We make stainless catering equipment and sell it through dealers to canteens and takeaway kitchens. Our customers are short of wok cooks and want a floor-standing drum stir-fry machine that one person can run.

1. It fries batches of 5 kg in a turning drum 360 mm in diameter, heated by 5 kW of induction.
2. Drum speed is stepless up to at least 45 rpm. Heat has at least eight steps. Both are set with wet, greasy hands.
3. One cook brings the drum from loading to frying to serving by hand, with no more than 40 N. The drum then stays put by itself. The handle withstands a 200 N pull.
4. Food is served into a GN 1/2 pan (325 x 265 mm) standing on the machine.
5. The drum is rinsed in place with a hand spray. The machine catches the water and leads it to an open floor gully beneath. Spray, steam and fat must not reach live parts.
6. The cook can take the drum off without tools.
7. Heating stops by itself if the drum stalls or overheats.
8. Kitchens provide 230 V single phase by a lead with a 32 A IEC 60309 connector, and cold water at G1/2. Both arrive at the back.
9. With its own hose and fittings it is at most 700 mm wide and 1,100 mm deep, and no part rises above 1,650 mm in any position. Mass is at most 110 kg.
10. Dealers' technicians must be able to change the mains power parts with hand tools while the water stays connected.
11. We plan 1,000 machines a year. We are a sheet-metal and welding shop. Hand grinding of welds is our bottleneck, and two fitters must lift every assembly without a hoist.

**Design reasoning**

## Loads from a 5 kg batch

A blade lifts the food, so the worst drum torque comes with the whole batch at a radius of about 135 mm and the drum level: 5 x 9.81 x 0.135 = 6.6 N m. A jam may raise this to 15 N m, where I limit the motor. The drum is 260 mm deep. With its mouth 53 degrees up it holds about 12 of its 26 litres, enough for 5 kg of loose food at 0.5 kg/l. The electrical load is 5,200 W, or 22.6 A at 230 V.

## Tilting 39 kg with one hand

Loading, frying and serving need different slopes, so the head that carries drum, coil and motor tilts between two uprights. A hinge behind the head would leave the sink clear. But head, drum and food come to about 39 kg, and 200 mm off the axis they give 77 N m, or 288 N on a handle 266 mm long.

I therefore put the tilt axis through the centre of mass, nearly. The drum's axis passes 30 mm above it. I estimate 34 kg empty with its centre 13.9 mm off the axis: 34 x 9.81 x 0.0139 = 4.6 N m at most, leaning away from the cook. The worst case is a full batch slid to the mouth with the drum level: 49 x 0.245 - 4.6 = 7.4 N m forward. With about 0.9 N m of friction in the bushes, that is 31 N at the ball. No tilt motor is needed.

## A latch that does not rely on friction

A 200 N pull on the latched lever gives 53 N m, or 61 with the batch. A friction clamp at 30 mm radius, greasy at 0.1, would need 20 kN. Instead, a sprung plunger drops into a notched wheel on the right upright. Five notches, 27 degrees apart, hold the mouth 80, 53 and 26 degrees up, 1 down and 28 down.

At the notch the tip takes 61 / 0.031 = 2.0 kN. It is 6 mm thick and stands 3.25 mm out of its guide to the middle of the contact, which gives about 300 MPa in bending. Plunger and wheel are hardened 420 stainless, which yields above 1,000 MPa. The spring pushes with about 14 N, and drawing the sleeve 6 mm toward the ball frees the tip.

The lever is a 16 x 3 mm tube. Where it leaves the hub, 200 N x 214 mm / 341 mm3 = 126 MPa, and 304 stainless yields at about 210.

## Serving over a sink

A pan shelf in front of the cabinet would add 265 mm to about 980 and break the depth limit. So the pan stands in a sink under the mouth, 376 x 336 mm and 130 deep, and the same sink catches the rinse water. At 28 degrees down, the mouth's edge is 28 mm inside the sink's rear wall and the drip lip about 3 mm inside. The fan box then passes some 25 mm over the tray.

The sink is drawn. A folded one would need its corners welded and ground 1,000 times a year.

## Turning the drum and letting it come off

A 24 V, 90 W motor gives 0.29 N m at 3,000 rpm. Through a 60:1 worm gear at 55% that is 9.5 N m at 50 rpm, against the 6.6 needed. The worm also holds the drum.

The gearbox rides on the shaft, and an arm with a rubber bush takes its torque. Bolted down rigidly, it would force a third bearing point on a shaft that already has two. These are 6005 bearings, 36 mm apart. Food and drum weigh about 150 N and hang some 160 mm in front, so the front bearing sees 150 x 196 / 36 = 0.8 kN, far below its static rating of about 6.5 kN.

Cones on hub and shaft guide the drum on, a cross pin drives it, and a captive T-handle screw holds it. The drum is 2.5 mm mild steel, which induction heats well, spun over a mandrel, which needs no press tools. A 5 mm plate doubles the floor round the hub, where each turn bends the welds. PTFE goes on after welding.

## Heat only where the food lies

A coil all round the drum would heat bare wall. I use a saddle coil, 44 degrees to each side of the lowest line, that follows floor, corner and wall. Six millimetres of air and 6 of ceramic blanket part its winding from the drum. Two 120 mm fans cool the wire. A drum that stands still or passes 255 C drops the contactor without help from the controller.

## Controls behind closed steel

A sliding potentiometer needs a slot, and a slot lets in fat. Instead a magnet in the slider's rider closes one of nine Hall switches through the panel: off and eight steps. Speed has a turned knob.

## Frame and uprights

The cabinet is 1.2 mm 304 sheet, laser-cut, folded and welded, with 3 mm angles under the uprights. The uprights are 25 mm thick A356 sand castings from one pattern. Folded sheet boxes would suit our shop, but each would bring long seams to grind. Each casting weighs 4 to 5 kg. Two dowels under each upright line up the tilt bushes.

## Water outside, leads inside

Mains parts sit in a bay with its own roof. The head's four leads run up the left upright and through a trunnion with a 22 mm bore. A 50 mm welded upstand keeps worktop water out of their slot. The leads are gripped 0.7 m apart, so the tilt twists them by under 80 degrees per metre each way.

## Assembly and service

The cabinet is welded first. Then the mains parts go in, most of them through the open back, and the control panel goes on from the front. The head is built between its uprights. Without the drum this set weighs about 34 kg, so two fitters lower it until its dowels enter the worktop, and bolt it from below. Drum, back and door follow.

The back carries water and mains and stays on. The inverter, 304 mm wide and 145 high, comes out through a 344 x 226 mm opening behind a louvred cover.

## Check against the brief

- Batch, drum and 5 kW: met by sizing; frying result to be tested.
- Speed and steps: met, 50 rpm and eight. Knob and rider are smooth; whether wet, greasy hands can set them is to be tried, and if not, they need ribs.
- Tilting by hand: missed as long as a released head can run away. The force alone is met on paper, 31 N. Drawing the latch takes another 14 to 18 N once the cook has taken the load off it; drawing it under load is to be tested. If the batch has slid to the mouth, the released head tips toward the cook, who must hold it. Before release a damper must be added that slows the sinking mouth, so that the plunger catches in the next notch if the cook lets go, and that keeps the hand's force within 40 N. It should brake only the sinking: of the 40 x 0.266 = 10.6 N m that the hand may give, raising the full mouth leaves 10.6 - 7.4 - 0.9 = 2.3 for the damper, and pushing the empty one down 10.6 - 4.6 - 0.9 = 5.1. A head let go drives it with 7.4 - 0.9 = 6.5 N m. Its torque at either speed, its place beside the head and the blow on the plunger's tip have to be worked out. The model still lacks this damper. An empty head let go rises instead, with up to 4.6 - 0.9 = 3.7 N m, which such a damper does not brake; whether the plunger then catches in the next notch is to be tested.
- 200 N pull: met for tube and plunger. To be tested for the lug, whose guide is soft 304 and only 6 mm long, and for the wheel's two pins, which reach only 8 mm into the aluminium. Should these give, they need a hardened bush and longer pins.
- Serving: to be tested. The pan must stand against the rear wall, with the strainer out, since its knob rises 18 mm.
- Rinsing and sealing: drainage provided; spray test to come. Steam and fat stay open: the head's fans draw kitchen air through a bare grille onto the winding, and the inverter's fan draws it through open floor slots into the mains bay. A grease filter must be added at each, and the fans' flow through them worked out.
- Drum off without tools: met, its one screw has a T-handle.
- Heat cut-off: to be tested. In a long jam the motor's diode settles near its limit, so the controller also stops the motor after 2 s.
- Connections: met, a 32 A inlet for 22.6 A and a G1/2 elbow, both at the back.
- Size: met, about 610 wide, 980 deep and 1,462 high at the top of the swing, against 700, 1,100 and 1,650.
- Mass: I budgeted 85 kg, but the pieces add up to about 95, and that is the mass I state. Within 110, to be weighed.
- Service with water on: met, from behind; only the breaker's two screws are undone through the door.
- Volume: not shown, since worktop, tray and door keep corners that are welded shut and ground by hand. The hours for 1,000 a year have to be worked out.
- Lifting: met for the assemblies, of which the fitted cabinet is the heaviest at under 50 kg, or 25 a fitter. The finished machine is too heavy for two and must be moved on a truck; how it gets onto one without a hoist is still to be settled.

Two more points stay open. With the mouth 80 degrees up, its near rim is 1,342 mm above the floor, which is high for a short cook. He or she can load in the 53-degree notch instead, where that rim is at 1,232 mm and the drum still takes the batch; whether this is low enough over hot fat has to be tried with short cooks before release. The grip is EPDM, which fat slowly swells; before release it must change to an oil-proof rubber such as NBR.

design.py (build123d, millimetres) builds the pieces and their assembly, and ends with product, the parts list, where each made piece names the folder of its shop programs. Its other words: bodies: what moves as one, the first standing still; joins: how the copies of a body hold; joints: a tree, each at 0 in the pose drawn; after: joints that move first; holds_by: the pair that keeps a setting, or hand, or load; stops: copies that meet at the end of a range; followers: pushed along until they touch; springs: their two ends; cables: drawn only; order: each copy with the way it comes from, and how far; show: about six seconds of the product at work; carries: the load of its use; yearly: how many are made in a year; spec: the ratings, loads, sizes and flows of such a product; drives: what moves each axis; tools: tool points with their payload. Part 1 of 4:

FILE: design.py
"""Floor-standing automatic drum stir-fry machine: 360 mm drum, 5 kW induction, tilted by hand over a sink."""
import math
from functools import cache

from build123d import *


# ---- Stock
SKIN, PLATE, BULKHEAD_T = 1.2, 3, 5       # sheet thicknesses; each bends on an inside radius of one thickness
CLEAR = {3: 3.4, 4: 4.5, 5: 5.5, 6: 6.6, 8: 9, 10: 11, 12: 13.5}
PITCH = {3: 0.5, 4: 0.7, 5: 0.8, 6: 1, 8: 1.25, 10: 1.5, 12: 1.75}
CLINCH_HOLE, STANDOFF_HOLE, STUD_FLANGE, STUD_HOLE = 5.4, 4.2, (5.5, 0.8), 5.8
FOAM_T, FOAM_GAP = 2, 1.4                 # the covers' gaskets, free and squeezed by 30%

# ---- Cabinet: x = 0 in the middle, y = 0 at the door's face
HALF, DEPTH = 265, 800
INNER = HALF - SKIN
LEG_H, FLOOR_Z, RAIL_Z, SEAM_Z, SKIRT_Z, TOP_Z = 125, 150, 468, 540, 760, 800
JAMB_Y, JAMB_W, REAR_LIP, SEAM_LIP, SEAM_START = 58, 32, 25, 15, 30
RAIL_Y, RAIL_BEVEL = -3, 12
LEG_X, LEG_YS, BEAM_W = 218, (92, 735), 60
LEGS = [(s * LEG_X, y) for y in LEG_YS for s in (-1, 1)]
BACK_X, BACK_ZS = 252, (190, 500, 580, 740)                     # screws of the back
BAY_Y, BAY_Z = 440, 400                                         # the closed bay for the mains parts
ROOF_LIP, ROOF_GAP, ROOF_SEAL = 16, 2, (12, 3)                  # its roof turns up at the back, and a foam strip shuts the gap
BREAKER_AT, SUPPLY_AT, CONTACTOR_AT, EARTH_AT = (150, 310), (5, 300), (205, 320), (215, 220)
BREAKER_PITCH, SUPPLY_PITCH, CONTACTOR_PITCH, UNIT_FLANGE = 66, (226, 50), 76, 2
GLANDS, GLAND_D, GLAND_H, GLAND_WAY_R = [(-237, 489), (-195, 489)], 25, 30, 4.3        # M25 x 1.5, three leads each
CONDUIT_D, CONDUIT_BORE, CONDUIT_SOCKET, CONDUIT_TOP = 21.2, 16.5, 12, 725             # NW 17
INVERTER_AT, INVERTER_PITCH = (50, 683), (284, 180)            # its outlet stands against the louvres of the bay's cover
SERVICE_AT, SERVICE_WINDOW, SERVICE_LAP = (50, 262), (344, 226), 18                    # the opening in the back
HOOD, HOODS, HOOD_PITCH, HOODS_DOWN = (100, 16, 10), (3, 8), (106, 20), 20             # louvres: length, width, height
INLET_AT, INLET_PITCH, INLET_HOLE = (-190, 300), 60, 58         # on the side away from the water
ELBOW_AT, ELBOW_PITCH = (205, 715), 44
CLAMP_YS, CLAMP_Z, CLAMP_D, CLAMP_TAB = (200, 370), 600, 15, 8.5      # cable clamps on the left side
LOUVRE, LOUVRE_PITCH = (70, 6), 10                              # air slots in the floor

# ---- Worktop and sink
NOSE_Y, NOSE_R, TOP_REAR = -67, 12, 830
TRAY_HALF, TRAY_YS, TRAY_DEEP = 206, (-15, 796), 15
TRAY_Z = TOP_Z - TRAY_DEEP
SEAT_X, SEAT_DROP, CROSS_H, CROSS_Y = TRAY_HALF + 2 * SKIN, 45, 28, 70             # frame under the uprights
SINK_W, SINK_L, SINK_Y, SINK_CORNER = 376, 336, 203, 45
SINK_DEEP, SINK_FLOOR_R, SINK_RIM_R, SINK_FLANGE, SINK_T = 130, 25, 5, 15, 1
SINK_TOP = TRAY_Z - SKIN
WASTE_D, WASTE_THREAD, WASTE_H, WASTE_RECESS, SINK_HOLE = 70, 47.8, 45, (76, 2), 52      # basket waste G1 1/2
PIPE_D, PIPE_WALL, PIPE_SOCKET, PIPE_END = 40, 1.5, 20, 100     # it ends in the open over a floor gully
DRAIN_HOLE = PIPE_D + 6
WASTE_TOP = SINK_TOP - SINK_DEEP - WASTE_RECESS[1]
PIPE_TOP = WASTE_TOP - WASTE_H + PIPE_SOCKET

# ---- Door
DOOR_TOP, DOOR_T, LINER_Y = 465, 56, 52
HANDLE_X, HANDLE_Z, HANDLE_SPAN, HANDLE_OUT, HANDLE_R, HANDLE_BAR, HANDLE_THREAD = 233, 297, 96, 28, 12, (18, 8), 8
HINGE_X, HINGE_Y, HINGE_ZS, HINGE_PITCH = -HALF - 4, 57, (185, 415), (30, 40)
CATCH_X, CATCH_Z = 247, 400

# ---- Control panel: its own frame has y up the slope and z toward the cook
KNEE_Y, KNEE_Z, CHIN_Z, SLOPE, SLOPE_L, CHIN, CHIN_L = -59, 616, 583, 20, 132, 30, 82
PANEL_SCREW_X, BROW_SCREW_Z, CHIN_SCREW, PANEL_LIP = 253, 749, 30, 22      # screws under the worktop's nose and under the chin
KNOB_AT, KNOB_D, KNOB_H, KNOB_GAP, KNOB_SCREW_Z = (-185, 68), 42, 21, 1, 11
TICK_RS, TICK_ANGLES, TICK_W, ENGRAVE, POT_TURN = (24, 34), range(-15, 196, 15), 0.6, 0.3, 270
POINTER_RS, POINTER_ANGLE, POINTER_W, POINTER_DEEP = (6, 16), 50, 1.5, 0.5
GLASS_AT, GLASS, WINDOW, GASKET_T = (-77, 62), (96, 100, 2), (72, 84), 1
BOARD, BOARD_PITCH, BOARD_T, BOARD_STANDOFF = (136, 100), (86, 88), 1.6, 10
SLIDER_AT, STEP, STEPS = (102, 66), 19, 9
BAR_W, BAR_T, BAR_R, BAR_Z, BAR_SOCKET, DIMPLE_D = 20, 6, 2.8, 9, 4, 2
RIDER, END_BLOCK, END_SCREW, SLIDE_PLAY = (18, 31, 15), (12, 24, 14), 8, 0.2
RIDER_R, END_R, END_THREAD = 2, 1.5, 8
SLIDER_TRAVEL = STEP * (STEPS - 1) / 2
END_X = SLIDER_TRAVEL + RIDER[0] / 2
HALL_BOARD, HALL_PITCH, HALL_STANDOFF = (166, 26), 7 * STEP, 4
BADGE_AT, BADGE = (228, 113), (66, 32, 2)

# ---- Uprights and tilt axis
PIVOT_Y, PIVOT_Z, TILT = 489, 1127, 26
PIVOT_H = PIVOT_Z - TOP_Z
UPRIGHT_H, UPRIGHT_BASE, UPRIGHT_TOP, UPRIGHT_R, UPRIGHT_T = 386, 224, 128, 50, 25
FOOT_W, FOOT_H, FOOT_FILLET, TOE_R, DRAFT = 57, 15, 15, 6, 1.5
EDGE_R, PARTING_Z, FOOT_LINE, FOOT_LINE_DEEP = 3, 4, 30, 1      # round edges, and the line over the foot
BOSS_D, BOSS_Z, INDEX_THREAD, SIDE_THREAD = 62, 34, 11, 9
BOLT_Y, BOLT_IN, BOLT_DEEP = 80, 16, 22                         # M10 from below
DOWEL, DOWEL_Y, DOWEL_DEEP, DOWEL_PLAY = (8, 20), 98, 12, 0.2   # two in each sole: the worktop's holes line up both bushes
DUCT_W, DUCT_DEEP, DUCT_SCREW_X, DUCT_SCREW_YS = 44, 18, 30, (20, 125, 230, 335)      # cable way in the left upright
SLOT_X, UPSTAND, UPSTAND_WALL, UPSTAND_R = -256, (15, 40, 50), 1.5, 3                 # a tube keeps water from the worktop's slot
SLOT, SLOT_R = (UPSTAND[0] - 2 * UPSTAND_WALL, UPSTAND[1] - 2 * UPSTAND_WALL), UPSTAND_R - UPSTAND_WALL
LANES = {"earth": (4, 13), "coil out": (6, 6), "coil back": (6, -2), "control": (8, -11)}      # the head's leads in the slot: diameter, place along y
JOURNAL_D, RUN_PLAY, BUSH_D, BUSH_L, BUSH_FLANGE = 30, 0.06, 36, 16, (44, 3)
TRUNNION_FLANGE, TRUNNION_PILOT, TRUNNION_SHOULDER, TRUNNION_BORE, TRUNNION_PITCH = (60, 5.5), (28, 4), (37, 9.6), 22, 34
TONGUE_W, TONGUE_L, HUB_THREAD = 12, 5, 17

# ---- Lever and index: radii from the tilt axis
LEVER_LEAD = 10
INDEX_T, INDEX_R, INDEX_ROOT, INDEX_STOP_R, INDEX_HOLE = 8, 33, 28, 40, 31
# The notches hold the mouth at 80, 53 and 26 degrees up, level, and 28 down: there the lip drips into the sink, and the fan box stays 25 over the tray
NOTCH_W, NOTCH_STEP, NOTCHES, OVERRUN = 6.6, 27, range(-2, 3), 0.5
INDEX_SCREW_R, INDEX_SCREW_ANGLES = 26, (105, 168, 231)         # from the lever as it stands
INDEX_PIN, INDEX_PIN_R, INDEX_PIN_ANGLES, INDEX_PIN_DEEP = (6, 24), 22, (-12, 200), 10      # spring pins take the torque
HUB_D, HUB_T, HUB_GAP, HUB_PILOT = 76, 12.5, 1.5, 3
LUG_W, LUG_RS, LUG_DROP, LUG_FLOOR = 22, (34, 52), 16, 40
HUB_LINE, HUB_LINE_START = (1.5, 0.8), 8                        # the groove from the screw to the lever: width, depth
LEVER_X = HALF + 1.5 * INDEX_T
HUB_X = HALF + 2 * INDEX_T + HUB_GAP
TUBE_D, TUBE_BORE, TUBE_END, TUBE_SOCKET = 16, 10, 249, 16.2
PLUNGER_D, TIP_D, GUIDE_D, TIP_START, PLUNGER_END, LIFT = 9.5, 6, 6.2, 28.5, 135, 6
PIN_D, PIN_R, PIN_SLOT_W = 4, 127, 4.3
SLEEVE_D, SLEEVE_BORE, SLEEVE_RS, COLLAR_D, COLLAR_RS = 20, 16.5, (121, 238), 30, (218, 223)
GRIP_D, GRIP_START, BALL_D, BALL_R, BALL_STUD = 24, 132, 40, 266, 15
SPRING_D, SPRING_WIRE, SPRING_COILS, SPRING_FREE = 9, 1, 26, 120
SPRING_L = TUBE_END - BALL_STUD - PLUNGER_END
TILT_RANGE = [-NOTCH_STEP * NOTCHES[-1] - OVERRUN, -NOTCH_STEP * NOTCHES[0] + OVERRUN]

# ---- Head: its own frame has z along the drum toward the mouth and y up
AXIS_RISE, AXIS_Z = 30, 7                                       # the tilt axis lies so far below the drum's, at this z: the head balances with a batch in it, and empty it leans back with 4.6 N m at most
HEAD_R, HEAD_FRONT, HEAD_REAR, HEAD_LOW, HEAD_CORNER = 218, 231, -209, -197, 50
NECK_X, NECK_Y, BOX_X, BOX_Y, BOX_FRONT, BOX_REAR = 160, -224, 135, -278, 214, -163
MOUTH_HOLE, HATCH_R, HATCH_LAP, HATCH_SCREW_COUNT = 374, 194, 20, 12
DRIP_H = 14
VENT_ROWS, VENT_W, VENTS = [(9, 15, 53), (22, 15, 50.5), (35, 16, 48), (48, 16, 46)], 7, 7      # down the slope, middle, pitch
FAN_COVER, FAN_COVER_Z, FAN_WINDOW, FAN_SPAN, FAN_PITCH = (250, 350), 25, (150, 310), 165, 105
COVER_PITCH, NUT_FLANGE = (226, 300), 9.5                       # the fan cover's screws
GRILLE_RS, GRILLE_SLOT, GRILLE_BAR = (20, 32, 44, 56), 7, 6
FAN_ZS = (FAN_COVER_Z + FAN_SPAN / 2, FAN_COVER_Z - FAN_SPAN / 2)
BULKHEAD_Z, BULKHEAD_LOW, TAB_W, TAB_L = -65, -220, 60, 102
AIR_R, AIR_D, AIR_ANGLES = 150, 70, (-30, 10, 50, 90)
LOOM_AT, LOOM_HOLE, PROBE_LEAD_R, PROBE_LEAD_HOLE = (-180, -AXIS_RISE), 32, 238, 14
GUARD_X, GUARD_KNEE_Z, GUARD_TIP, GUARD_FOOT, GUARD_W = -158, -17, (-209, 37), 22, 70      # between the leads and the drum
STRIP_AT, STRIP_PITCH, HEAD_EARTH_AT = (-95, 80), 76, (-130, 120)
HEAD_CLAMP_AT, HEAD_CLAMP_D = (-155, 65), 12

# ---- Coil, in the drum's frame: layers outward from the drum
COIL_AIR, BLANKET_T, WINDING_T, RIB_T = 6, 6, 7.5, 8
COIL_HALF, COIL_IN, COIL_TO, COIL_EYE, COIL_RIBS = 44, 105, 120, (24, 8, 36), 7      # half its angle; from this radius on the floor to this height on the wall
COIL_FOOT, COIL_SCREW_R, COIL_ANGLES = (160, 212, 14), 175, (-130, -105, -75, -50)
COIL_POST, COIL_POST_R, COIL_POST_ANGLE = (22, 15), 188, -118
PROBE_ANGLE, PROBE_Z, PROBE = -143, 90, (12, 12, 14, 16)        # the thermometer looks at the wall where it leaves the coil: thread and body

# ---- Drum and its drive
DRUM_R, DRUM_T, DRUM_DEEP, DRUM_CORNER, DRUM_Z = 180, 2.5, 260, 60, -8
LIP_R, LIP_T, LIP_FLAT, LIP_BEND, LIP_ANGLE = 210, 2, 185, 6, 28
BLADE_H, BLADE_END = 45, 235
DOUBLER_D, DOUBLER_T = 160, 5                                   # a plate under the floor: 15 N m turning gives a range of 44 MPa at its welds
DRUM_HUB_PILOT, DRUM_HUB_FLANGE, DRUM_HUB_D, DRUM_HUB_L = 32, (44, 6), 34, 49
HUB_FLOOR, HUB_TAPPED, HUB_MOUTH, SHAFT_NOSE = 16, 5, (27, 5), (14, 4)             # the two cones catch a hub that is 6.5 off centre
DRIVE_PIN, DRIVE_SLOT, SLOT_LEAD_IN = (6, 32), (6.2, 13), 2
DRIVE_PIN_HOLE = DRIVE_PIN[0] - 0.02                            # the hub's slot is open at both ends, so this press alone keeps the m6 pin in the shaft
SEAT_D, BEARING, COLLAR, STUB_D, SHAFT_FIT = 20, (25, 47, 12), (30, 24), 14, 0.03                   # bearings 6005
SEAT_FIT, BORE_FIT, SHAFT_THREAD, STUB_THREAD, CAP_THREAD, SEAL = 0.01, 0.02, 12, 12, 9, (47, 7)    # seats k5 and N7
SHAFT_FRONT, SHAFT_SHOULDER, BEARING_Z = DRUM_Z - HUB_FLOOR, DRUM_Z - DRUM_HUB_L - 1, BULKHEAD_Z - 7
DRIVE_PIN_Z = DRUM_Z - DRUM_HUB_L + DRIVE_SLOT[1] - DRIVE_PIN[0] / 2 - 1
BEARING_ZS = (BEARING_Z - BEARING[2], BEARING_Z - 2 * BEARING[2] - COLLAR[1])
HOUSING_D, HOUSING_FLANGE, HOUSING_PILOT, HOUSING_LIP, HOUSING_PCD, CAP_PCD = 68, (96, 12), 60, 42, 82, 58
HOUSING_L = BULKHEAD_Z - BEARING_ZS[1] + 0.1
GEARBOX_W, GEARBOX_SPIGOT, GEARBOX_PCD, MOTOR_Z = 58, (55, 2.5), 65, BEARING_ZS[1] - 14             # NMRV030 side face
STUB_Z, SHAFT_REAR = MOTOR_Z + GEARBOX_SPIGOT[1], MOTOR_Z - GEARBOX_W - GEARBOX_SPIGOT[1] + 1
KEY, KEY_Z, KEY_DEEP = (5, 32), MOTOR_Z - 20, 3                 # DIN 6885
ARM_L, ARM_D, ARM_EYE, ARM_HOLE = 120, 84, 28, 14               # the gearbox rides on the shaft, and a rubber bush at this radius takes its torque

# ---- Rinsing gun
GUN_X, GUN_Y, GUN_Z, GUN_D, GUN_RAKE, GUN_GRIP, CLIP_Y = 281, 558, 1003, 22, 27, 140, 526
HOSE_D, HOSE_BORE = 11, 7

PANEL = Pos(0, KNEE_Y, KNEE_Z) * Rot(90 - SLOPE, 0, 0) * Pos(0, 0, SKIN)
HEAD = Pos(0, PIVOT_Y, PIVOT_Z) * Rot(90 - TILT, 0, 0) * Pos(0, AXIS_RISE, -AXIS_Z)
LEVER = Pos(LEVER_X, PIVOT_Y, PIVOT_Z) * Rot(90 - TILT - LEVER_LEAD, 0, 0)
ABOVE, BELOW = (Align.CENTER, Align.CENTER, Align.MIN), (Align.CENTER, Align.CENTER, Align.MAX)


# ======== Sketches and features that several pieces use
def polar(r, degrees, about=(0, 0)):
    return about[0] + r * math.cos(math.radians(degrees)), about[1] + r * math.sin(math.radians(degrees))


def grid(pitch, about=(0, 0)):
    return [(about[0] + i * pitch[0] / 2, about[1] + j * pitch[1] / 2) for i in (-1, 1) for j in (-1, 1)]


def ring_of(pcd, start=45):
    return [polar(pcd / 2, start + 90 * k) for k in range(4)]


def on(origin, normal, x_dir=None):
    return Plane(origin=origin, x_dir=x_dir, z_dir=normal).location


def outline(points):
    return Face(Wire.make_polygon(points))


def folded(points, t=SKIN, radius=None):
    """Section of a folded sheet. One face runs through the points, the metal lies to its left, and each corner is a bend."""
    p, r = [Vector(*q) for q in points], radius or t
    ways = [(b - a).normalized() for a, b in zip(p, p[1:])]
    left = [Vector(-w.Y, w.X) for w in ways]
    faces = []
    for depth in (0, t):
        edges, last = [], p[0] + left[0] * depth
        for k in range(1, len(p) - 1):
            turn = math.atan2(ways[k - 1].cross(ways[k]).Z, ways[k - 1].dot(ways[k]))
            back = (r + t * (turn > 0)) * math.tan(abs(turn) / 2)
            start, end = p[k] - ways[k - 1] * back + left[k - 1] * depth, p[k] + ways[k] * back + left[k] * depth
            edges += [Edge.make_line(last, start), Edge.make_tangent_arc(start, ways[k - 1], end)]
            last = end
        faces += [*edges, Edge.make_line(last, p[-1] + left[-1] * depth)]
    return Face(Wire([*faces, Edge.make_line(p[0], p[0] + left[0] * t), Edge.make_line(p[-1], p[-1] + left[-1] * t)]))


def flange(face, a, b, width, t=SKIN):
    """Folds a flange from the plate behind the plane face, along its edge from a to b (plate on the left), with a relief at each end."""
    a, b = face.from_local_coords(a), face.from_local_coords(b)
    length, along, relief, gap = (b - a).length, (b - a).normalized(), 2.5 * t, t + 0.2
    edge = Plane(a, along, face.z_dir)
    extrude(edge * outline([(0, -t), (length, -t), (length, relief), (0, relief)]), t, -face.z_dir, mode=Mode.SUBTRACT)
    extrude(Plane(a + along * relief, edge.y_dir, along) * folded([(relief, 0), (0, 0), (0, -width)], t), length - 2 * relief, along)
    extrude(Plane(a, along, -edge.y_dir) * outline([(gap, -2 * t), (gap, -width), (length - gap, -width), (length - gap, -2 * t)]), t, edge.y_dir)


def holes(plane, points, d, deep=None):
    """Holes at the points of a plane: through a sheet that lies on it, or so deep behind it."""
    with Locations(*[plane.location * Pos(*q) for q in points]):
        if deep:
            Cylinder(d / 2, deep, align=BELOW, mode=Mode.SUBTRACT)
        else:
            Cylinder(d / 2, 2 * PLATE, mode=Mode.SUBTRACT)


def tapped(plane, points, d, deep):
    """Blind threads behind a plane: the thread, then the tap drill's run-out and point."""
    core, run_out = (d - PITCH[d]) / 2, deep + 3 * PITCH[d]
    for q in points:
        place = plane.location * Pos(*q)
        section = outline([(0, 0), (d / 2, 0), (d / 2, -deep), (core, -deep), (core, -run_out), (0, -run_out - 0.6 * core)])
        revolve(place * (Plane.XZ * section), Axis.Z.located(place), mode=Mode.SUBTRACT)


def turned(profile, mode=Mode.ADD):
    """Revolves a profile of (diameter, z) about Z."""
    revolve(Plane.XZ * outline([(d / 2, z) for d, z in profile]), Axis.Z, mode=mode)


def arm_plan(d, eye):
    """A round of diameter d, with an arm that runs down to an eye at the torque pin."""
    lean = math.degrees(math.asin((d - eye) / 2 / ARM_L))
    (x0, y0), (x1, y1) = polar(d / 2, -lean), polar(eye / 2, -lean, (0, -ARM_L))
    with BuildSketch() as plan:
        Circle(d / 2)
        Polygon((x0, y0), (-x0, y0), (-x1, y1), (x1, y1), align=None)
        with Locations((0, -ARM_L)):
            Circle(eye / 2)
    return plan.sketch


def across(x):
    """The plane at x whose sketch axes are the cabinet's y and z."""
    return Plane.YZ.offset(x)


def upright_at(y):
    """The plane at y whose sketch axes are the cabinet's x and z; it faces the cook."""
    return Plane.XZ.offset(-y)


# ======== Cabinet
HINGE_SCREWS = [(HINGE_Y + s * HINGE_PITCH[0] / 2, z + k * HINGE_PITCH[1] / 2) for s in (1, -1) for z in HINGE_ZS for k in (-1, 1)]      # four in the side, four in the door


def lower_side(jamb_holes=(), wall_holes=()):
    """The right-hand lower side, outer face at x = 0, with the door's jamb and the lips for the back and the upper side."""
    with BuildPart() as side:
        with BuildSketch(Plane.YZ):
            Polygon((JAMB_Y, LEG_H), (DEPTH, LEG_H), (DEPTH, SEAM_Z), (RAIL_Y + RAIL_BEVEL, SEAM_Z), (RAIL_Y, SEAM_Z - RAIL_BEVEL), (RAIL_Y, RAIL_Z), (JAMB_Y, RAIL_Z), align=None)
        extrude(amount=-SKIN)
        flange(Plane.YZ, (JAMB_Y, RAIL_Z), (JAMB_Y, LEG_H), JAMB_W)
        flange(Plane.YZ, (DEPTH, LEG_H), (DEPTH, SEAM_Z), REAR_LIP)
        flange(Plane.YZ, (DEPTH, SEAM_Z), (SEAM_START, SEAM_Z), SEAM_LIP)
        holes(upright_at(DEPTH), [(BACK_X - HALF, z) for z in BACK_ZS[:2]], CLINCH_HOLE)
        if jamb_holes:
            holes(upright_at(JAMB_Y), jamb_holes, CLEAR[4])
        if wall_holes:
            holes(Plane.YZ, wall_holes, CLINCH_HOLE)
    return side.part


def make_lower_side_right():
    return lower_side(jamb_holes=[(CATCH_X - HALF, CATCH_Z)])


def make_lower_side_left():
    return mirror(lower_side(wall_holes=HINGE_SCREWS[:4]), Plane.YZ)


BROW = polar(SLOPE_L, 90 - SLOPE, (KNEE_Y, KNEE_Z))
THROAT = polar(CHIN_L, -CHIN, (KNEE_Y, CHIN_Z))
CHIN_AT = polar(CHIN_SCREW, -CHIN, (KNEE_Y, CHIN_Z))
PANEL_SEATS = [on((s * PANEL_SCREW_X, *at), (0, *polar(1, way))) for s in (-1, 1) for at, way in (((BROW[0], BROW_SCREW_Z), 180), (CHIN_AT, -90 - CHIN))]


@cache
def make_upper_side_right():
    """Outer face at x = 0. The control panel is screwed to its two front lips."""
    top = TOP_Z - 2 * SKIN
    with BuildPart() as side:
        with BuildSketch(Plane.YZ):
            Polygon((THROAT[0], SEAM_Z), (DEPTH, SEAM_Z), (DEPTH, top), (BROW[0], top), BROW, (KNEE_Y, KNEE_Z), (KNEE_Y, CHIN_Z), THROAT, align=None)
        extrude(amount=-SKIN)
        flange(Plane.YZ, (SEAM_START, SEAM_Z), (DEPTH, SEAM_Z), SEAM_LIP)
        flange(Plane.YZ, (DEPTH, SEAM_Z), (DEPTH, top), REAR_LIP)
        flange(Plane.YZ, (BROW[0], top), BROW, PANEL_LIP)
        flange(Plane.YZ, polar(CHIN_SCREW - 18, -CHIN, (KNEE_Y, CHIN_Z)), polar(CHIN_SCREW + 18, -CHIN, (KNEE_Y, CHIN_Z)), PANEL_LIP)
        holes(upright_at(DEPTH), [(BACK_X - HALF, z) for z in BACK_ZS[2:]], CLINCH_HOLE)
        for seat in PANEL_SEATS[2:]:
            holes(Plane(Pos(-HALF, 0, 0) * seat), [(0, 0)], CLINCH_HOLE)
    return side.part


def make_upper_side_left():
    return mirror(make_upper_side_right(), Plane.YZ)


def make_floor():
    """Top face at z = 0, flanges down. The slots let in the inverter's air."""
    front, rear = JAMB_Y + SKIN, DEPTH - SKIN
    corners = [(-INNER, front), (INNER, front), (INNER, rear), (-INNER, rear)]
    with BuildPart() as floor:
        with BuildSketch():
            Polygon(*corners, align=None)
            with Locations((0, SINK_Y)):
                Circle(DRAIN_HOLE / 2, mode=Mode.SUBTRACT)
            with Locations((0, BAY_Y + 45)), GridLocations(LOUVRE_PITCH, 0, 47, 1):
                SlotOverall(*LOUVRE, rotation=90, mode=Mode.SUBTRACT)
        extrude(amount=-SKIN)
        for a, b in zip(corners, corners[1:] + corners[:1]):
            flange(Plane.XY, a, b, FLOOR_Z - LEG_H)
        holes(Plane.XY, INVERTER_SCREWS, CLINCH_HOLE)
    return floor.part


def make_leg_beam():
    """A channel under the floor that takes two legs; its ends butt on the floor's flanges."""
    high, half = FLOOR_Z - SKIN - LEG_H, INNER - SKIN
    with BuildPart() as beam:
        extrude(across(-half) * folded([(-BEAM_W / 2, high), (-BEAM_W / 2, 0), (BEAM_W / 2, 0), (BEAM_W / 2, high)], PLATE), 2 * half, (1, 0, 0))
        chamfer(beam.edges().filter_by(Axis.Y).group_by(Axis.Z)[-1], 1.5)
        holes(Plane.XY, [(-LEG_X, 0), (LEG_X, 0)], CLEAR[12])
    return beam.part


def make_rail():
    with BuildPart() as rail:
        section = [(SEAM_START - 3, SEAM_Z), (RAIL_Y + RAIL_BEVEL, SEAM_Z), (RAIL_Y, SEAM_Z - RAIL_BEVEL), (RAIL_Y, RAIL_Z), (JAMB_Y, RAIL_Z)]
        extrude(across(-INNER) * folded(section), 2 * INNER, (1, 0, 0))
    return rail.part


BREAKER_SCREWS = [(BREAKER_AT[0], BREAKER_AT[1] + s * BREAKER_PITCH / 2) for s in (-1, 1)]
UNIT_SCREWS = grid(SUPPLY_PITCH, SUPPLY_AT) + [(CONTACTOR_AT[0], CONTACTOR_AT[1] + s * CONTACTOR_PITCH / 2) for s in (-1, 1)]


def make_bay_wall():
    """Front wall and roof of the mains bay: it keeps hands and drips off the live parts."""
    wall, rear = upright_at(BAY_Y), DEPTH - ROOF_GAP - SKIN
    with BuildPart() as bay:
        section = [(rear, BAY_Z + ROOF_LIP), (rear, BAY_Z), (BAY_Y, BAY_Z), (BAY_Y, FLOOR_Z + SKIN), (BAY_Y - 20, FLOOR_Z + SKIN)]
        extrude(across(-INNER) * folded(section), 2 * INNER, (1, 0, 0))
        with BuildSketch(wall), Locations(BREAKER_AT):
            Rectangle(37, 46)
        extrude(amount=PLATE, both=True, mode=Mode.SUBTRACT)
        holes(wall, BREAKER_SCREWS, CLEAR[4])
        holes(wall, UNIT_SCREWS, CLINCH_HOLE)
        holes(wall, [EARTH_AT], 5)
        holes(Plane.XY.offset(BAY_Z), GLANDS, GLAND_D + 0.5)
    return bay.part


ELBOW_SCREWS = [(ELBOW_AT[0] + s * ELBOW_PITCH / 2, ELBOW_AT[1]) for s in (-1, 1)]
INLET_SCREWS = grid((INLET_PITCH, INLET_PITCH), INLET_AT)
BACK_SCREWS = [(s * BACK_X, z) for s in (-1, 1) for z in BACK_ZS]
INVERTER_SCREWS = grid(INVERTER_PITCH, INVERTER_AT)
SERVICE_COVER = [side + 2 * SERVICE_LAP for side in SERVICE_WINDOW]
SERVICE_X, SERVICE_Y = [(side + SERVICE_LAP) / 2 for side in SERVICE_WINDOW]
SERVICE_SCREWS = [(s * x, y) for s in (-1, 1) for x, y in ((SERVICE_X / 3, SERVICE_Y), (SERVICE_X, SERVICE_Y), (SERVICE_X, 10), (SERVICE_X, 20 - SERVICE_Y))]


def make_back():
    """The back carries water and mains, and stays on; the bay is serviced through its opening."""
    with BuildPart() as back:
        with BuildSketch(Plane.XZ):
            with Locations((0, LEG_H)):
                Rectangle(2 * INNER, TOP_Z - 3 - LEG_H, align=(Align.CENTER, Align.MIN))
            with Locations(SERVICE_AT):
                RectangleRounded(*SERVICE_WINDOW, 4, mode=Mode.SUBTRACT)
        extrude(amount=-SKIN)
        holes(Plane.XZ, BACK_SCREWS, CLEAR[4])
        holes(Plane.XZ, INLET_SCREWS + ELBOW_SCREWS + [(SERVICE_AT[0] + x, SERVICE_AT[1] + y) for x, y in SERVICE_SCREWS], CLINCH_HOLE)
        holes(Plane.XZ, [INLET_AT], INLET_HOLE)
    return back.part


def hood(top):
    """The room under a louvre whose root lies at z = top; it is open toward -y."""
    long, wide, high = HOOD
    with BuildPart() as form:
        extrude(across(-long / 2) * outline([(-wide / 2, top - SKIN), (wide / 2, top - SKIN), (wide / 2, top), (-wide / 2, top + high)]), long, (1, 0, 0))
        front = [(-long / 2, top - SKIN), (long / 2, top - SKIN), (long / 2, top), (long / 2 - high, top + high), (high - long / 2, top + high), (-long / 2, top)]
        extrude(upright_at(-wide / 2) * outline(front), wide, (0, 1, 0), mode=Mode.INTERSECT)
    return form.part


def make_bay_cover():
    """Its inner face is z = 0. The inverter's air leaves downward under hoods, which shed what runs down the back."""
    outside, inside = hood(SKIN), hood(0)
    with BuildPart() as cover:
        with BuildSketch():
            Rectangle(*SERVICE_COVER)
        extrude(amount=SKIN)
        with Locations((0, -HOODS_DOWN)), GridLocations(*HOOD_PITCH, *HOODS):
            add(outside)
            add(inside, mode=Mode.SUBTRACT)
        holes(Plane.XY, SERVICE_SCREWS, CLEAR[4])
    return cover.part


def make_bay_gasket():
    with BuildPart() as gasket:
        with BuildSketch():
            RectangleRounded(*SERVICE_COVER, 2)
            RectangleRounded(*SERVICE_WINDOW, 4, mode=Mode.SUBTRACT)
        extrude(amount=FOAM_T)
        holes(Plane.XY, SERVICE_SCREWS, CLEAR[4])
    return gasket.part


# ======== Worktop and sink
UPRIGHT_BOLTS = grid((2 * (HALF - BOLT_IN), 2 * BOLT_Y), (0, PIVOT_Y))
UPRIGHT_DOWELS = grid((2 * (HALF - BOLT_IN), 2 * DOWEL_Y), (0, PIVOT_Y))


def make_worktop():
    """The rim of the top, face at z = 0: a rounded nose, skirts, and a window for the tray."""
    half, skirt, crown = HALF + SKIN, TOP_Z - SKIRT_Z, NOSE_Y + NOSE_R + SKIN
    with BuildPart() as top:
        with BuildSketch():
            Polygon((-half, crown), (half, crown), (half, TOP_REAR), (-half, TOP_REAR), align=None)
            with Locations((0, sum(TRAY_YS) / 2)):
                Rectangle(2 * (TRAY_HALF + SKIN), TRAY_YS[1] - TRAY_YS[0] + 2 * SKIN, mode=Mode.SUBTRACT)
            with Locations((SLOT_X, PIVOT_Y)):                  # cable way
                RectangleRounded(*SLOT, SLOT_R, mode=Mode.SUBTRACT)
        extrude(amount=-SKIN)
        flange(Plane.XY, (half, crown), (half, TOP_REAR), skirt)
        flange(Plane.XY, (half, TOP_REAR), (-half, TOP_REAR), skirt)
        flange(Plane.XY, (-half, TOP_REAR), (-half, crown), skirt)
        nose = half - 2.5 * SKIN
        extrude(across(-nose) * folded([(crown + 1, 0), (NOSE_Y, 0), (NOSE_Y, -skirt)], radius=NOSE_R), 2 * nose, (1, 0, 0))
        with BuildSketch(across(HALF), across(-half)) as ears:   # the skirts run on to close the nose's ends
            with Locations((NOSE_Y, -2 * SKIN)):
                Rectangle(NOSE_R + 3 * SKIN, skirt - 2 * SKIN, align=(Align.MIN, Align.MAX))
            fillet(ears.vertices().group_by(Axis.Y)[-1].sort_by(Axis.X)[0], NOSE_R - 1)
        extrude(amount=SKIN)
        holes(Plane.XY, UPRIGHT_BOLTS, CLEAR[10])
        holes(Plane.XY, UPRIGHT_DOWELS, DOWEL[0] + DOWEL_PLAY)
    return top.part


def make_cable_upstand():
    """Welded tight round the worktop's slot, inside the left upright."""
    with BuildPart() as upstand:
        with BuildSketch():
            RectangleRounded(*UPSTAND[:2], UPSTAND_R)
            RectangleRounded(*SLOT, SLOT_R, mode=Mode.SUBTRACT)
        extrude(amount=UPSTAND[2])
    return upstand.part


def make_tray():
    """The sunk field of the top, underside at z = 0; it drains into the sink."""
    under, half, front, rear = Plane((0, 0, 0), (-1, 0, 0), (0, 0, -1)), TRAY_HALF + SKIN, TRAY_YS[0] - SKIN, TRAY_YS[1] + SKIN
    corners = [(-half, front), (half, front), (half, rear), (-half, rear)]
    with BuildPart() as tray:
        with BuildSketch(under):
            Polygon(*corners, align=None)
            with Locations((0, SINK_Y)):
                RectangleRounded(SINK_W + 10, SINK_L + 10, SINK_CORNER + 5, mode=Mode.SUBTRACT)
        extrude(amount=-SKIN)
        for a, b in zip(corners, corners[1:] + corners[:1]):
            flange(under, a, b, TRAY_DEEP + SKIN)
    return tray.part


def sink_form(grow, reach):
    """The room above the bowl's inner face (grow = 0) or outer face (grow = its thickness), out to reach beyond its wall."""
    with BuildPart() as form:
        with BuildSketch(Plane.XY.offset(-grow)):
            RectangleRounded(SINK_W + 2 * reach, SINK_L + 2 * reach, SINK_CORNER + reach)
        extrude(amount=20)
        with BuildSketch(Plane.XY.offset(-grow)):
            RectangleRounded(SINK_W + 2 * grow, SINK_L + 2 * grow, SINK_CORNER + grow)
        extrude(amount=-SINK_DEEP)
        fillet(form.edges().group_by(Axis.Z)[0], SINK_FLOOR_R + grow)
        fillet(form.faces().filter_by(Plane.XY).sort_by(Axis.Z)[1].inner_wires()[0].edges(), SINK_RIM_R - grow)
        (d, deep), floor = WASTE_RECESS, -SINK_DEEP - grow
        turned([(0, floor), (d + 6 * deep + grow / 3, floor), (d + grow / 3, floor - deep), (0, floor - deep)])
    return form.part


def make_sink():
    """A drawn bowl; its flange's top is at z = 0."""
    with BuildPart() as sink:
        add(sink_form(SINK_T, SINK_FLANGE))
        add(sink_form(0, SINK_FLANGE + 5), mode=Mode.SUBTRACT)
        holes(Plane.XY.offset(-SINK_DEEP - WASTE_RECESS[1]), [(0, 0)], SINK_HOLE)
    return sink.part


def make_drain_pipe():
    with BuildPart() as pipe:
        with BuildSketch():
            Circle(PIPE_D / 2)
            Circle(PIPE_D / 2 - PIPE_WALL, mode=Mode.SUBTRACT)
        extrude(amount=PIPE_TOP - PIPE_END)
    return pipe.part


def make_upright_seat():
    """An angle under the top's border that takes an upright's bolts; x = 0 is the side's inner face."""
    wide, half = INNER - SEAT_X, UPRIGHT_BASE / 2 + 25
    with BuildPart() as seat:
        extrude(upright_at(-half) * folded([(0, 0), (-wide, 0), (-wide, -SEAT_DROP)], PLATE), 2 * half, (0, 1, 0))
        with BuildSketch():
            RectangleRounded(2 * (INNER + SLOT_X) + SLOT[0] + 4, SLOT[1] + 4, 5)
        extrude(amount=-PLATE, mode=Mode.SUBTRACT)
        holes(Plane.XY, [(SKIN - BOLT_IN, k * BOLT_Y) for k in (-1, 1)], CLEAR[10] + 1)
        holes(Plane.XY, [(SKIN - BOLT_IN, k * DOWEL_Y) for k in (-1, 1)], CLEAR[8] + 1)
    return seat.part


def make_cross_beam():
    """A channel under the tray that ties the two seats."""
    with BuildPart() as beam:
        extrude(across(-SEAT_X) * folded([(BEAM_W / 2, -CROSS_H), (BEAM_W / 2, 0), (-BEAM_W / 2, 0), (-BEAM_W / 2, -CROSS_H)]), 2 * SEAT_X, (1, 0, 0))
    return beam.part


# ======== Door
HANDLE_SCREWS = [(HANDLE_X, HANDLE_Z + s * HANDLE_SPAN / 2) for s in (-1, 1)]


def make_door():
    corners = [(-HALF, LEG_H), (HALF, LEG_H), (HALF, DOOR_TOP), (-HALF, DOOR_TOP)]
    with BuildPart() as door:
        with BuildSketch(Plane.XZ):
            Polygon(*corners, align=None)
        extrude(amount=-SKIN)
        for a, b in zip(corners, corners[1:] + corners[:1]):
            flange(Plane.XZ, a, b, DOOR_T)
        holes(Plane.XZ, HANDLE_SCREWS, CLEAR[4])
        holes(across(-HALF), HINGE_SCREWS[4:], CLINCH_HOLE)
    return door.part


def make_door_liner():
    """Magnetic stainless, for the catch; two holes let the driver reach the handle's screws."""
    low, high = LEG_H + SKIN, DOOR_TOP - SKIN
    with BuildPart() as liner:
        extrude(across(-INNER) * folded([(-15, low), (0, low), (0, high), (-15, high)]), 2 * INNER, (1, 0, 0))
        holes(Plane.XZ, HANDLE_SCREWS, 11)
    return liner.part


def make_handle():
    """Flat bar bent to a bow; it stands on z = 0."""
    wide, thick = HANDLE_BAR
    half, out = (HANDLE_SPAN + thick) / 2, HANDLE_OUT + thick / 2
    with BuildPart() as handle:
        extrude(across(-wide / 2) * folded([(half, 0), (half, out), (-half, out), (-half, 0)], thick, HANDLE_R - thick / 2), wide, (1, 0, 0))
        tapped(Plane.XY.reverse(), [(0, s * HANDLE_SPAN / 2) for s in (-1, 1)], 4, HANDLE_THREAD)
    return handle.part


# ======== Control panel
END_SCREWS = [(SLIDER_AT[0] + s * (END_X + END_SCREW), SLIDER_AT[1]) for s in (-1, 1)]
HALL_SCREWS = [(SLIDER_AT[0] + s * HALL_PITCH / 2, SLIDER_AT[1]) for s in (-1, 1)]
POT_PEG = (KNOB_AT[0], KNOB_AT[1] - 11)
TICKS = [[polar(r, a, KNOB_AT) for r in TICK_RS] for a in TICK_ANGLES]


def make_control_panel():
    face = Plane(PANEL)
    with BuildPart() as panel:
        section = [THROAT, (KNEE_Y, CHIN_Z), (KNEE_Y, KNEE_Z), BROW, (BROW[0], SKIRT_Z), (NOSE_Y + 2, SKIRT_Z)]
        extrude(across(-HALF) * folded(section), 2 * HALF, (1, 0, 0))
        with BuildSketch(face), Locations(GLASS_AT):
            RectangleRounded(*WINDOW, 3)
        extrude(amount=-SKIN, mode=Mode.SUBTRACT)
        holes(face, [KNOB_AT], 10.3)
        holes(face, [POT_PEG], 3.2)
        holes(face, grid(BOARD_PITCH, GLASS_AT) + HALL_SCREWS, STANDOFF_HOLE)
        holes(face, END_SCREWS, CLEAR[4])
        for seat in PANEL_SEATS:
            holes(Plane(seat), [(0, 0)], CLEAR[4])
        with BuildSketch(face), Locations(KNOB_AT), PolarLocations(sum(TICK_RS) / 2, len(TICK_ANGLES), TICK_ANGLES[0], TICK_ANGLES.step * len(TICK_ANGLES)):
            Rectangle(TICK_RS[1] - TICK_RS[0], TICK_W)
        extrude(amount=-ENGRAVE, mode=Mode.SUBTRACT)
    return panel.part


KNOB_PROFILE = [(0, KNOB_H), (KNOB_D - 4, KNOB_H), (KNOB_D, KNOB_H - 2), (KNOB_D, 0.5), (KNOB_D - 1, 0), (22, 0), (22, 6), (6, 6), (6, 17), (0, 17 + 1.8)]


def make_knob():
    """The recess in its back covers the potentiometer's nut; a set screw bears on the shaft's flat."""
    with BuildPart() as knob:
        turned(KNOB_PROFILE)
        holes(Plane((0, -KNOB_D / 2, KNOB_SCREW_Z), z_dir=(0, -1, 0)), [(0, 0)], 4, KNOB_D / 2)
        with BuildSketch(Plane.XY.offset(KNOB_H)):
            SlotArc(Edge.make_line(*[polar(r, POINTER_ANGLE) for r in POINTER_RS]), POINTER_W)
        extrude(amount=-POINTER_DEEP, mode=Mode.SUBTRACT)
    return knob.part


STEP_XS = [k * STEP - SLIDER_TRAVEL for k in range(STEPS)]
BAR_TICK, BAR_DIMPLE = (1, 9), 0.6


def make_slider_bar():
    """Round-edged flat bar with a tick at each of the nine steps, and under each a dimple for the detent."""
    with BuildPart() as bar:
        with BuildSketch(Plane.YZ):
            RectangleRounded(BAR_W, BAR_T, BAR_R)
        extrude(amount=END_X + BAR_SOCKET, both=True)
        with BuildSketch(Plane.XY.offset(BAR_T / 2)), Locations(*[(x, 0) for x in STEP_XS]):
            SlotOverall(BAR_TICK[1], BAR_TICK[0], rotation=90)
        extrude(amount=-ENGRAVE, mode=Mode.SUBTRACT)
        with Locations(*[on((x, -BAR_W / 2, 0), (0, 1, 0)) for x in STEP_XS]):
            Cone(DIMPLE_D / 2, 0, BAR_DIMPLE, align=ABOVE, mode=Mode.SUBTRACT)
    return bar.part


def make_slider_end():
    """Its inner face is at x = 0, the panel at z = 0."""
    with BuildPart() as end:
        Box(*END_BLOCK, align=(Align.MIN, Align.CENTER, Align.MIN))
        fillet(end.edges().filter_by(Axis.X), END_R)
        with BuildSketch(Plane.YZ), Locations((0, BAR_Z)):
            RectangleRounded(BAR_W + SLIDE_PLAY, BAR_T + SLIDE_PLAY, BAR_R)
        extrude(amount=BAR_SOCKET, mode=Mode.SUBTRACT)
        tapped(Plane.XY.reverse(), [(END_SCREW, 0)], 4, END_THREAD)
    return end.part


RIDER_GAP, MAGNET, DETENT, DETENT_GAP, GLUE_GAP = 1, (6, 3), (4, 5, 3), 0.2, 0.1


def make_rider():
    """Slides on the bar, which runs along x through its origin. It carries the magnet, south pole to the panel, and the ball detent."""
    back = RIDER_GAP - BAR_Z
    with BuildPart() as rider:
        with BuildSketch(Plane.YZ):
            with Locations((0, back + RIDER[2] / 2)):
                RectangleRounded(RIDER[1], RIDER[2], RIDER_R)
            RectangleRounded(BAR_W + SLIDE_PLAY, BAR_T + SLIDE_PLAY, BAR_R, mode=Mode.SUBTRACT)
        extrude(amount=RIDER[0] / 2, both=True)
        holes(Plane.XY.offset(back).reverse(), [(0, 0)], MAGNET[0] + GLUE_GAP, MAGNET[1])
        holes(upright_at(-RIDER[1] / 2), [(0, 0)], DETENT[0] + GLUE_GAP, RIDER[1] / 2)
    return rider.part


def make_glass_gasket():
    with BuildPart() as gasket:
        with BuildSketch():
            RectangleRounded(*GLASS[:2], 1)
            RectangleRounded(*WINDOW, 3, mode=Mode.SUBTRACT)
        extrude(amount=GASKET_T)
    return gasket.part


def make_name_plate():
    with BuildPart() as plate:
        with BuildSketch():
            RectangleRounded(*BADGE[:2], 3)
        extrude(amount=BADGE[2])
    return plate.part


def make_control_board():
    with BuildPart() as board:
        Box(*BOARD, BOARD_T, align=ABOVE)
        holes(Plane.XY, grid(BOARD_PITCH), 3.2)
    return board.part


def make_hall_board():
    with BuildPart() as board:
        Box(*HALL_BOARD, BOARD_T, align=ABOVE)
        holes(Plane.XY, [(s * HALL_PITCH / 2, 0) for s in (-1, 1)], 3.2)
    return board.part


# ======== Uprights: the outer face is z = 0, the sole y = 0
UPRIGHT_LEAN, DRAFT_SLOPE = (UPRIGHT_BASE - UPRIGHT_TOP) / 2 / UPRIGHT_H, math.tan(math.radians(DRAFT))


def upright_outline(z, below=10):
    """The section at z; it is widest in the parting."""
    inset = abs(z - PARTING_Z) * DRAFT_SLOPE
    base, top, high = UPRIGHT_BASE / 2 + UPRIGHT_LEAN * below - inset, UPRIGHT_TOP / 2 - inset, UPRIGHT_H - inset
    shape = outline([(-base, -below), (base, -below), (top, high), (-top, high)])
    return Pos(0, 0, z) * shape.fillet_2d(UPRIGHT_R - inset, shape.vertices().group_by(Axis.Y)[-1])


def foot_line(side, z):
    """The section at z of the groove that crosses the upright's edge over the foot."""
    root = UPRIGHT_BASE / 2 - UPRIGHT_LEAN * FOOT_LINE - (z - PARTING_Z) * DRAFT_SLOPE - FOOT_LINE_DEEP
    return outline([(side * root, FOOT_LINE, z), (side * (root + 3), FOOT_LINE - 3, z), (side * (root + 3), FOOT_LINE + 3, z)])


@cache
def upright_casting(stock=0):
    """The casting that both uprights are cut from; stock stands on the sole and the boss."""
    with BuildPart() as casting:
        loft([upright_outline(z) for z in (0, PARTING_Z, FOOT_W)], ruled=True)
        with BuildSketch(across(0)) as section:
            sole = [(-stock * 1.5, PARTING_Z), (-stock * 1.4, 0)] if stock else [(0, 0)]
            Polygon(*sole, (UPRIGHT_H + 1, 0), (UPRIGHT_H + 1, UPRIGHT_T), (FOOT_H + 1, UPRIGHT_T), (FOOT_H, FOOT_W), (-stock * 0.8, FOOT_W), align=None)
            fillet(section.vertices().sort_by_distance((FOOT_H, UPRIGHT_T))[0], FOOT_FILLET)
            fillet(section.vertices().sort_by_distance((FOOT_H, FOOT_W))[0], TOE_R)
        extrude(amount=UPRIGHT_BASE, both=True, mode=Mode.INTERSECT)
        rims = [edge for face in casting.faces() if abs(face.normal_at().Z) > 0.3 for edge in face.edges() if abs(edge.center().X) > 1 or edge.center().Y > PIVOT_H]
        fillet(rims, EDGE_R)
        for side in (-1, 1):
            loft([foot_line(side, z) for z in (0, FOOT_W)], mode=Mode.SUBTRACT)
        with Locations((0, PIVOT_H, UPRIGHT_T)):
            Cone(BOSS_D / 2, BOSS_D / 2 - (BOSS_Z - UPRIGHT_T + stock) / 10, BOSS_Z - UPRIGHT_T + stock, align=ABOVE)
        fillet(casting.edges().filter_by(GeomType.CIRCLE).filter_by(lambda e: abs(e.radius - BOSS_D / 2) < 0.01), 3)
    return casting.part


OUTSIDE, SOLE = Plane.XY.reverse(), Plane((0, 0, 0), (1, 0, 0), (0, -1, 0))
INDEX_SCREWS = [polar(INDEX_SCREW_R, TILT + LEVER_LEAD + a, (0, PIVOT_H)) for a in INDEX_SCREW_ANGLES]
INDEX_PINS = [polar(INDEX_PIN_R, TILT + LEVER_LEAD + a, (0, PIVOT_H)) for a in INDEX_PIN_ANGLES]
CLIP_SCREW = (PIVOT_Y - CLIP_Y, GUN_Z - TOP_Z)
DUCT_SCREWS = [(s * DUCT_SCREW_X, y) for s in (-1, 1) for y in DUCT_SCREW_YS]


def bush_seat():
    with Locations((0, PIVOT_H, BOSS_Z)):
        Cylinder(INDEX_HOLE / 2, BOSS_Z, align=BELOW, mode=Mode.SUBTRACT)
        Cylinder(BUSH_D / 2, BUSH_L, align=BELOW, mode=Mode.SUBTRACT)
        Cone(BUSH_D / 2, BUSH_D / 2 + 0.5, 0.5, align=BELOW, mode=Mode.SUBTRACT)
    tapped(SOLE, [(s * BOLT_Y, BOLT_IN) for s in (-1, 1)], 10, BOLT_DEEP)
    holes(SOLE, [(s * DOWEL_Y, BOLT_IN) for s in (-1, 1)], DOWEL[0], DOWEL_DEEP + 2)

def make_upright_right():
    with BuildPart() as upright:
        add(upright_casting())
        bush_seat()
        tapped(OUTSIDE, [(x, -y) for x, y in INDEX_SCREWS], 6, INDEX_THREAD)
        holes(OUTSIDE, [(x, -y) for x, y in INDEX_PINS], INDEX_PIN[0], INDEX_PIN_DEEP)
        tapped(OUTSIDE, [(CLIP_SCREW[0], -CLIP_SCREW[1])], 4, SIDE_THREAD)
    return upright.part


def duct_core():
    """The cable way, which is cored into the left upright's outer face."""
    with BuildPart() as core:
        with BuildSketch():
            SlotArc(Edge.make_line((0, -DUCT_W / 2), (0, PIVOT_H)), DUCT_W)
        extrude(amount=DUCT_DEEP, taper=DRAFT)
        fillet(core.edges().group_by(Axis.Z)[-1], 3)
    return core.part


def make_upright_left():
    with BuildPart() as upright:
        add(upright_casting())
        bush_seat()
        add(duct_core(), mode=Mode.SUBTRACT)
        tapped(OUTSIDE, [(x, -y) for x, y in DUCT_SCREWS], 4, SIDE_THREAD)
    return upright.part


DUCT_COVER = (2 * DUCT_SCREW_X + 16, PIVOT_H + 36)


def make_duct_cover():
    """It stops 1 mm over the worktop, so that the cable way drains outside the upstand."""
    with BuildPart() as cover:
        with BuildSketch(), Locations((0, 1)):
            RectangleRounded(*DUCT_COVER, 6, align=(Align.CENTER, Align.MIN))
        extrude(amount=-SKIN)
        holes(Plane.XY, DUCT_SCREWS, CLEAR[4])
    return cover.part


def make_duct_gasket():
    with BuildPart() as gasket:
        with BuildSketch():
            with Locations((0, 1)):
                RectangleRounded(*DUCT_COVER, 6, align=(Align.CENTER, Align.MIN))
            SlotArc(Edge.make_line((0, 0), (0, PIVOT_H)), DUCT_W, mode=Mode.SUBTRACT)
        extrude(amount=-FOAM_T)
        holes(Plane.XY, DUCT_SCREWS, CLEAR[4])
    return gasket.part


BUSH_PRESS, BUSH_BORE = 0.08, JOURNAL_D + 0.25                  # the wide bore takes up the press and half a degree between the uprights
BUSH_PROFILE = [(BUSH_BORE + 1, BUSH_FLANGE[1]), (BUSH_FLANGE[0], BUSH_FLANGE[1]), (BUSH_FLANGE[0], 0), (BUSH_D + BUSH_PRESS, 0), (BUSH_D + BUSH_PRESS, 1.5 - BUSH_L), (BUSH_D - 1, 0.5 - BUSH_L),
                (BUSH_BORE, 0.5 - BUSH_L), (BUSH_BORE, BUSH_FLANGE[1] - 0.5)]


def make_bush():
    with BuildPart() as bush:
        turned(BUSH_PROFILE)
    return bush.part


# ======== Trunnions, index and lever
def trunnion_profile(length):
    """From the pilot that enters the head, over flange and thrust shoulder, to the journal's end; z = 0 lies on the shell."""
    (flange_d, flange_t), (pilot_d, pilot_l), (shoulder_d, shoulder_z), journal = TRUNNION_FLANGE, TRUNNION_PILOT, TRUNNION_SHOULDER, JOURNAL_D - RUN_PLAY
    return [(pilot_d - 1.3, -pilot_l), (pilot_d - 0.3, 0.5 - pilot_l), (pilot_d - 0.3, 0), (flange_d, 0), (flange_d, flange_t), (shoulder_d, flange_t), (shoulder_d, shoulder_z),
            (journal, shoulder_z), (journal, length - 0.5), (journal - 1, length)]


TRUNNION_LEFT_L = HALF - DUCT_DEEP - HEAD_R - 1
TRUNNION_RIGHT_L = HUB_X + HUB_PILOT + TONGUE_L - HEAD_R
TRUNNION_SCREWS = grid((TRUNNION_PITCH, TRUNNION_PITCH))
TRUNNION_WAY = [(TRUNNION_BORE + 3, TRUNNION_LEFT_L), (TRUNNION_BORE, TRUNNION_LEFT_L - 1.5), (TRUNNION_BORE, 1 - TRUNNION_PILOT[1]), (TRUNNION_BORE + 2, -TRUNNION_PILOT[1])]


def make_trunnion_left():
    """Hollow, with eased ends, for the cables."""
    with BuildPart() as trunnion:
        turned(trunnion_profile(TRUNNION_LEFT_L) + TRUNNION_WAY)
        holes(Plane.XY.offset(TRUNNION_FLANGE[1]), TRUNNION_SCREWS, CLEAR[5], TRUNNION_FLANGE[1])
    return trunnion.part


def make_trunnion_right():
    """Its end is a tongue that the lever's hub drives."""
    end = Plane.XY.offset(TRUNNION_RIGHT_L)
    with BuildPart() as trunnion:
        turned(trunnion_profile(TRUNNION_RIGHT_L) + [(0, TRUNNION_RIGHT_L), (0, -TRUNNION_PILOT[1])])
        with BuildSketch(end.rotated((0, 0, -LEVER_LEAD))):
            Rectangle(2 * JOURNAL_D, 2 * JOURNAL_D)
            Rectangle(2 * JOURNAL_D, TONGUE_W - RUN_PLAY, mode=Mode.SUBTRACT)
        extrude(amount=-TONGUE_L, mode=Mode.SUBTRACT)
        holes(Plane.XY.offset(TRUNNION_FLANGE[1]), TRUNNION_SCREWS, CLEAR[5], TRUNNION_FLANGE[1])
        tapped(end, [(0, 0)], 6, HUB_THREAD)
    return trunnion.part


INDEX_HOLES = [polar(INDEX_SCREW_R, a) for a in INDEX_SCREW_ANGLES]
INDEX_PIN_HOLES = [polar(INDEX_PIN_R, a) for a in INDEX_PIN_ANGLES]
COUNTERSINK_D = 13.6


def make_index_spacer():
    with BuildPart() as spacer:
        with BuildSketch():
            Circle(INDEX_R + 0.5)
            Circle(INDEX_HOLE / 2, mode=Mode.SUBTRACT)
        extrude(amount=INDEX_T)
        holes(Plane.XY.offset(INDEX_T), INDEX_HOLES, CLEAR[6], INDEX_T)
        holes(Plane.XY.offset(INDEX_T), INDEX_PIN_HOLES, INDEX_PIN[0], INDEX_T)
    return spacer.part


def make_index_wheel():
    """Hardened, with five notches for the plunger; the lever stands along x. The two shoulders stop the hub's lug. Its outer face is z = 0."""
    low, high = -TILT_RANGE[1], -TILT_RANGE[0]
    with BuildPart() as wheel:
        with BuildSketch():
            Circle(INDEX_STOP_R)
            sweep_of_lug = [polar(LUG_W / 2, low - 90), polar(LUG_W / 2, low - 90, polar(80, low)), polar(120, (low + high) / 2), polar(LUG_W / 2, high + 90, polar(80, high)), polar(LUG_W / 2, high + 90)]
            Polygon(*sweep_of_lug, align=None, mode=Mode.SUBTRACT)
            Circle(INDEX_R)
            Circle(INDEX_HOLE / 2, mode=Mode.SUBTRACT)
            with PolarLocations(INDEX_ROOT + 5, len(NOTCHES), low + OVERRUN, NOTCH_STEP * len(NOTCHES)):
                RectangleRounded(10, NOTCH_W, 0.5, mode=Mode.SUBTRACT)
        extrude(amount=INDEX_T)
        with Locations(*INDEX_HOLES):
            Cylinder(CLEAR[6] / 2, INDEX_T, align=ABOVE, mode=Mode.SUBTRACT)
            Cone(COUNTERSINK_D / 2, 0, COUNTERSINK_D / 2, align=ABOVE, mode=Mode.SUBTRACT)
        holes(Plane.XY.offset(INDEX_T), INDEX_PIN_HOLES, INDEX_PIN[0], INDEX_T)
    return wheel.part


HUB_SLOT_L, HUB_SLOT_DEEP, LUG_AXIS = 40, HUB_PILOT + TONGUE_L + 0.3, HUB_X - LEVER_X


def hub_plan():
    with BuildSketch() as plan:
        Circle(HUB_D / 2)
        Rectangle(LUG_RS[1], LUG_W, align=(Align.MIN, Align.CENTER))
        fillet(plan.vertices().group_by(Axis.X)[-1], 2)
        fillet(plan.vertices().filter_by_position(Axis.X, LUG_RS[0], HUB_D / 2), 5.5)
    return plan.sketch


def lug_plan():
    with BuildSketch() as plan, Locations((sum(LUG_RS) / 2, 0)):
        RectangleRounded(LUG_RS[1] - LUG_RS[0], LUG_W, 2)
    return plan.sketch


def make_lever_hub():
    """The inner face is z = 0 and the lever stands along x. The lug reaches over the index wheel and guides the plunger."""
    with BuildPart() as hub:
        extrude(hub_plan(), HUB_T, (0, 0, -1))
        extrude(lug_plan(), LUG_DROP, (0, 0, 1))
        holes(Plane.XY, [(0, 0)], JOURNAL_D, HUB_PILOT)
        with BuildSketch():
            SlotOverall(HUB_SLOT_L, TONGUE_W)
        extrude(amount=-HUB_SLOT_DEEP, mode=Mode.SUBTRACT)
        holes(Plane.XY, [(0, 0)], CLEAR[6], HUB_T)
        with BuildSketch(Plane.XY.offset(-HUB_T)):
            SlotArc(Edge.make_line((HUB_LINE_START, 0), (LUG_RS[1], 0)), HUB_LINE[0])
        extrude(amount=HUB_LINE[1], mode=Mode.SUBTRACT)
        holes(across(LUG_RS[1]), [(0, LUG_AXIS)], TUBE_SOCKET, LUG_RS[1] - LUG_FLOOR)
        holes(across(LUG_RS[1]), [(0, LUG_AXIS)], GUIDE_D, LUG_RS[1] - LUG_RS[0])
    return hub.part


TUBE_THREAD = BALL_STUD + 3
PIN_SLOT = (PIN_R + LIFT / 2 - 0.65, LIFT + 1)                   # middle, and between its end centres


def make_lever_tube():
    """z is the distance from the tilt axis. The cross pin's slot lies in the neutral plane; the top is tapped M12 for the ball's stud."""
    with BuildPart() as tube:
        turned([(TUBE_BORE, LUG_FLOOR), (TUBE_D, LUG_FLOOR), (TUBE_D, TUBE_END), (12, TUBE_END), (12, TUBE_END - TUBE_THREAD), (TUBE_BORE, TUBE_END - TUBE_THREAD)])
        with BuildSketch(Plane.YZ), Locations((0, PIN_SLOT[0])):
            SlotCenterToCenter(PIN_SLOT[1], PIN_SLOT_W, rotation=90)
        extrude(amount=TUBE_D, both=True, mode=Mode.SUBTRACT)
    return tube.part


PLUNGER_PROFILE = [(TIP_D - 1, TIP_START), (TIP_D, TIP_START + 0.5), (TIP_D, LUG_FLOOR), (PLUNGER_D - 1, LUG_FLOOR), (PLUNGER_D, LUG_FLOOR + 0.5), (PLUNGER_D, PLUNGER_END)]


def make_plunger():
    with BuildPart() as plunger:                                # hardened
        turned([(0, TIP_START), *PLUNGER_PROFILE, (0, PLUNGER_END)])
        holes(across(PLUNGER_D), [(0, PIN_R)], PIN_D, 2 * PLUNGER_D)
    return plunger.part


SLEEVE_PROFILE = [(SLEEVE_D - 1, SLEEVE_RS[0]), (SLEEVE_D, SLEEVE_RS[0] + 0.5), (SLEEVE_D, COLLAR_RS[0]), (COLLAR_D - 2, COLLAR_RS[0]), (COLLAR_D, COLLAR_RS[0] + 1), (COLLAR_D, COLLAR_RS[1] - 1),
                  (COLLAR_D - 2, COLLAR_RS[1]), (SLEEVE_D, COLLAR_RS[1]), (SLEEVE_D, SLEEVE_RS[1] - 0.5), (SLEEVE_D - 1, SLEEVE_RS[1])]


def make_pull_sleeve():
    """The fingers draw its collar toward the ball, which lifts the plunger out of its notch."""
    with BuildPart() as sleeve:
        turned([(SLEEVE_BORE, SLEEVE_RS[0]), *SLEEVE_PROFILE, (SLEEVE_BORE, SLEEVE_RS[1])])
        holes(across(SLEEVE_D), [(0, PIN_R)], PIN_D, 2 * SLEEVE_D)
    return sleeve.part


def make_grip():
    with BuildPart() as grip:
        turned([(SLEEVE_D, GRIP_START), (GRIP_D, GRIP_START), (GRIP_D, COLLAR_RS[0]), (SLEEVE_D, COLLAR_RS[0])])
    return grip.part
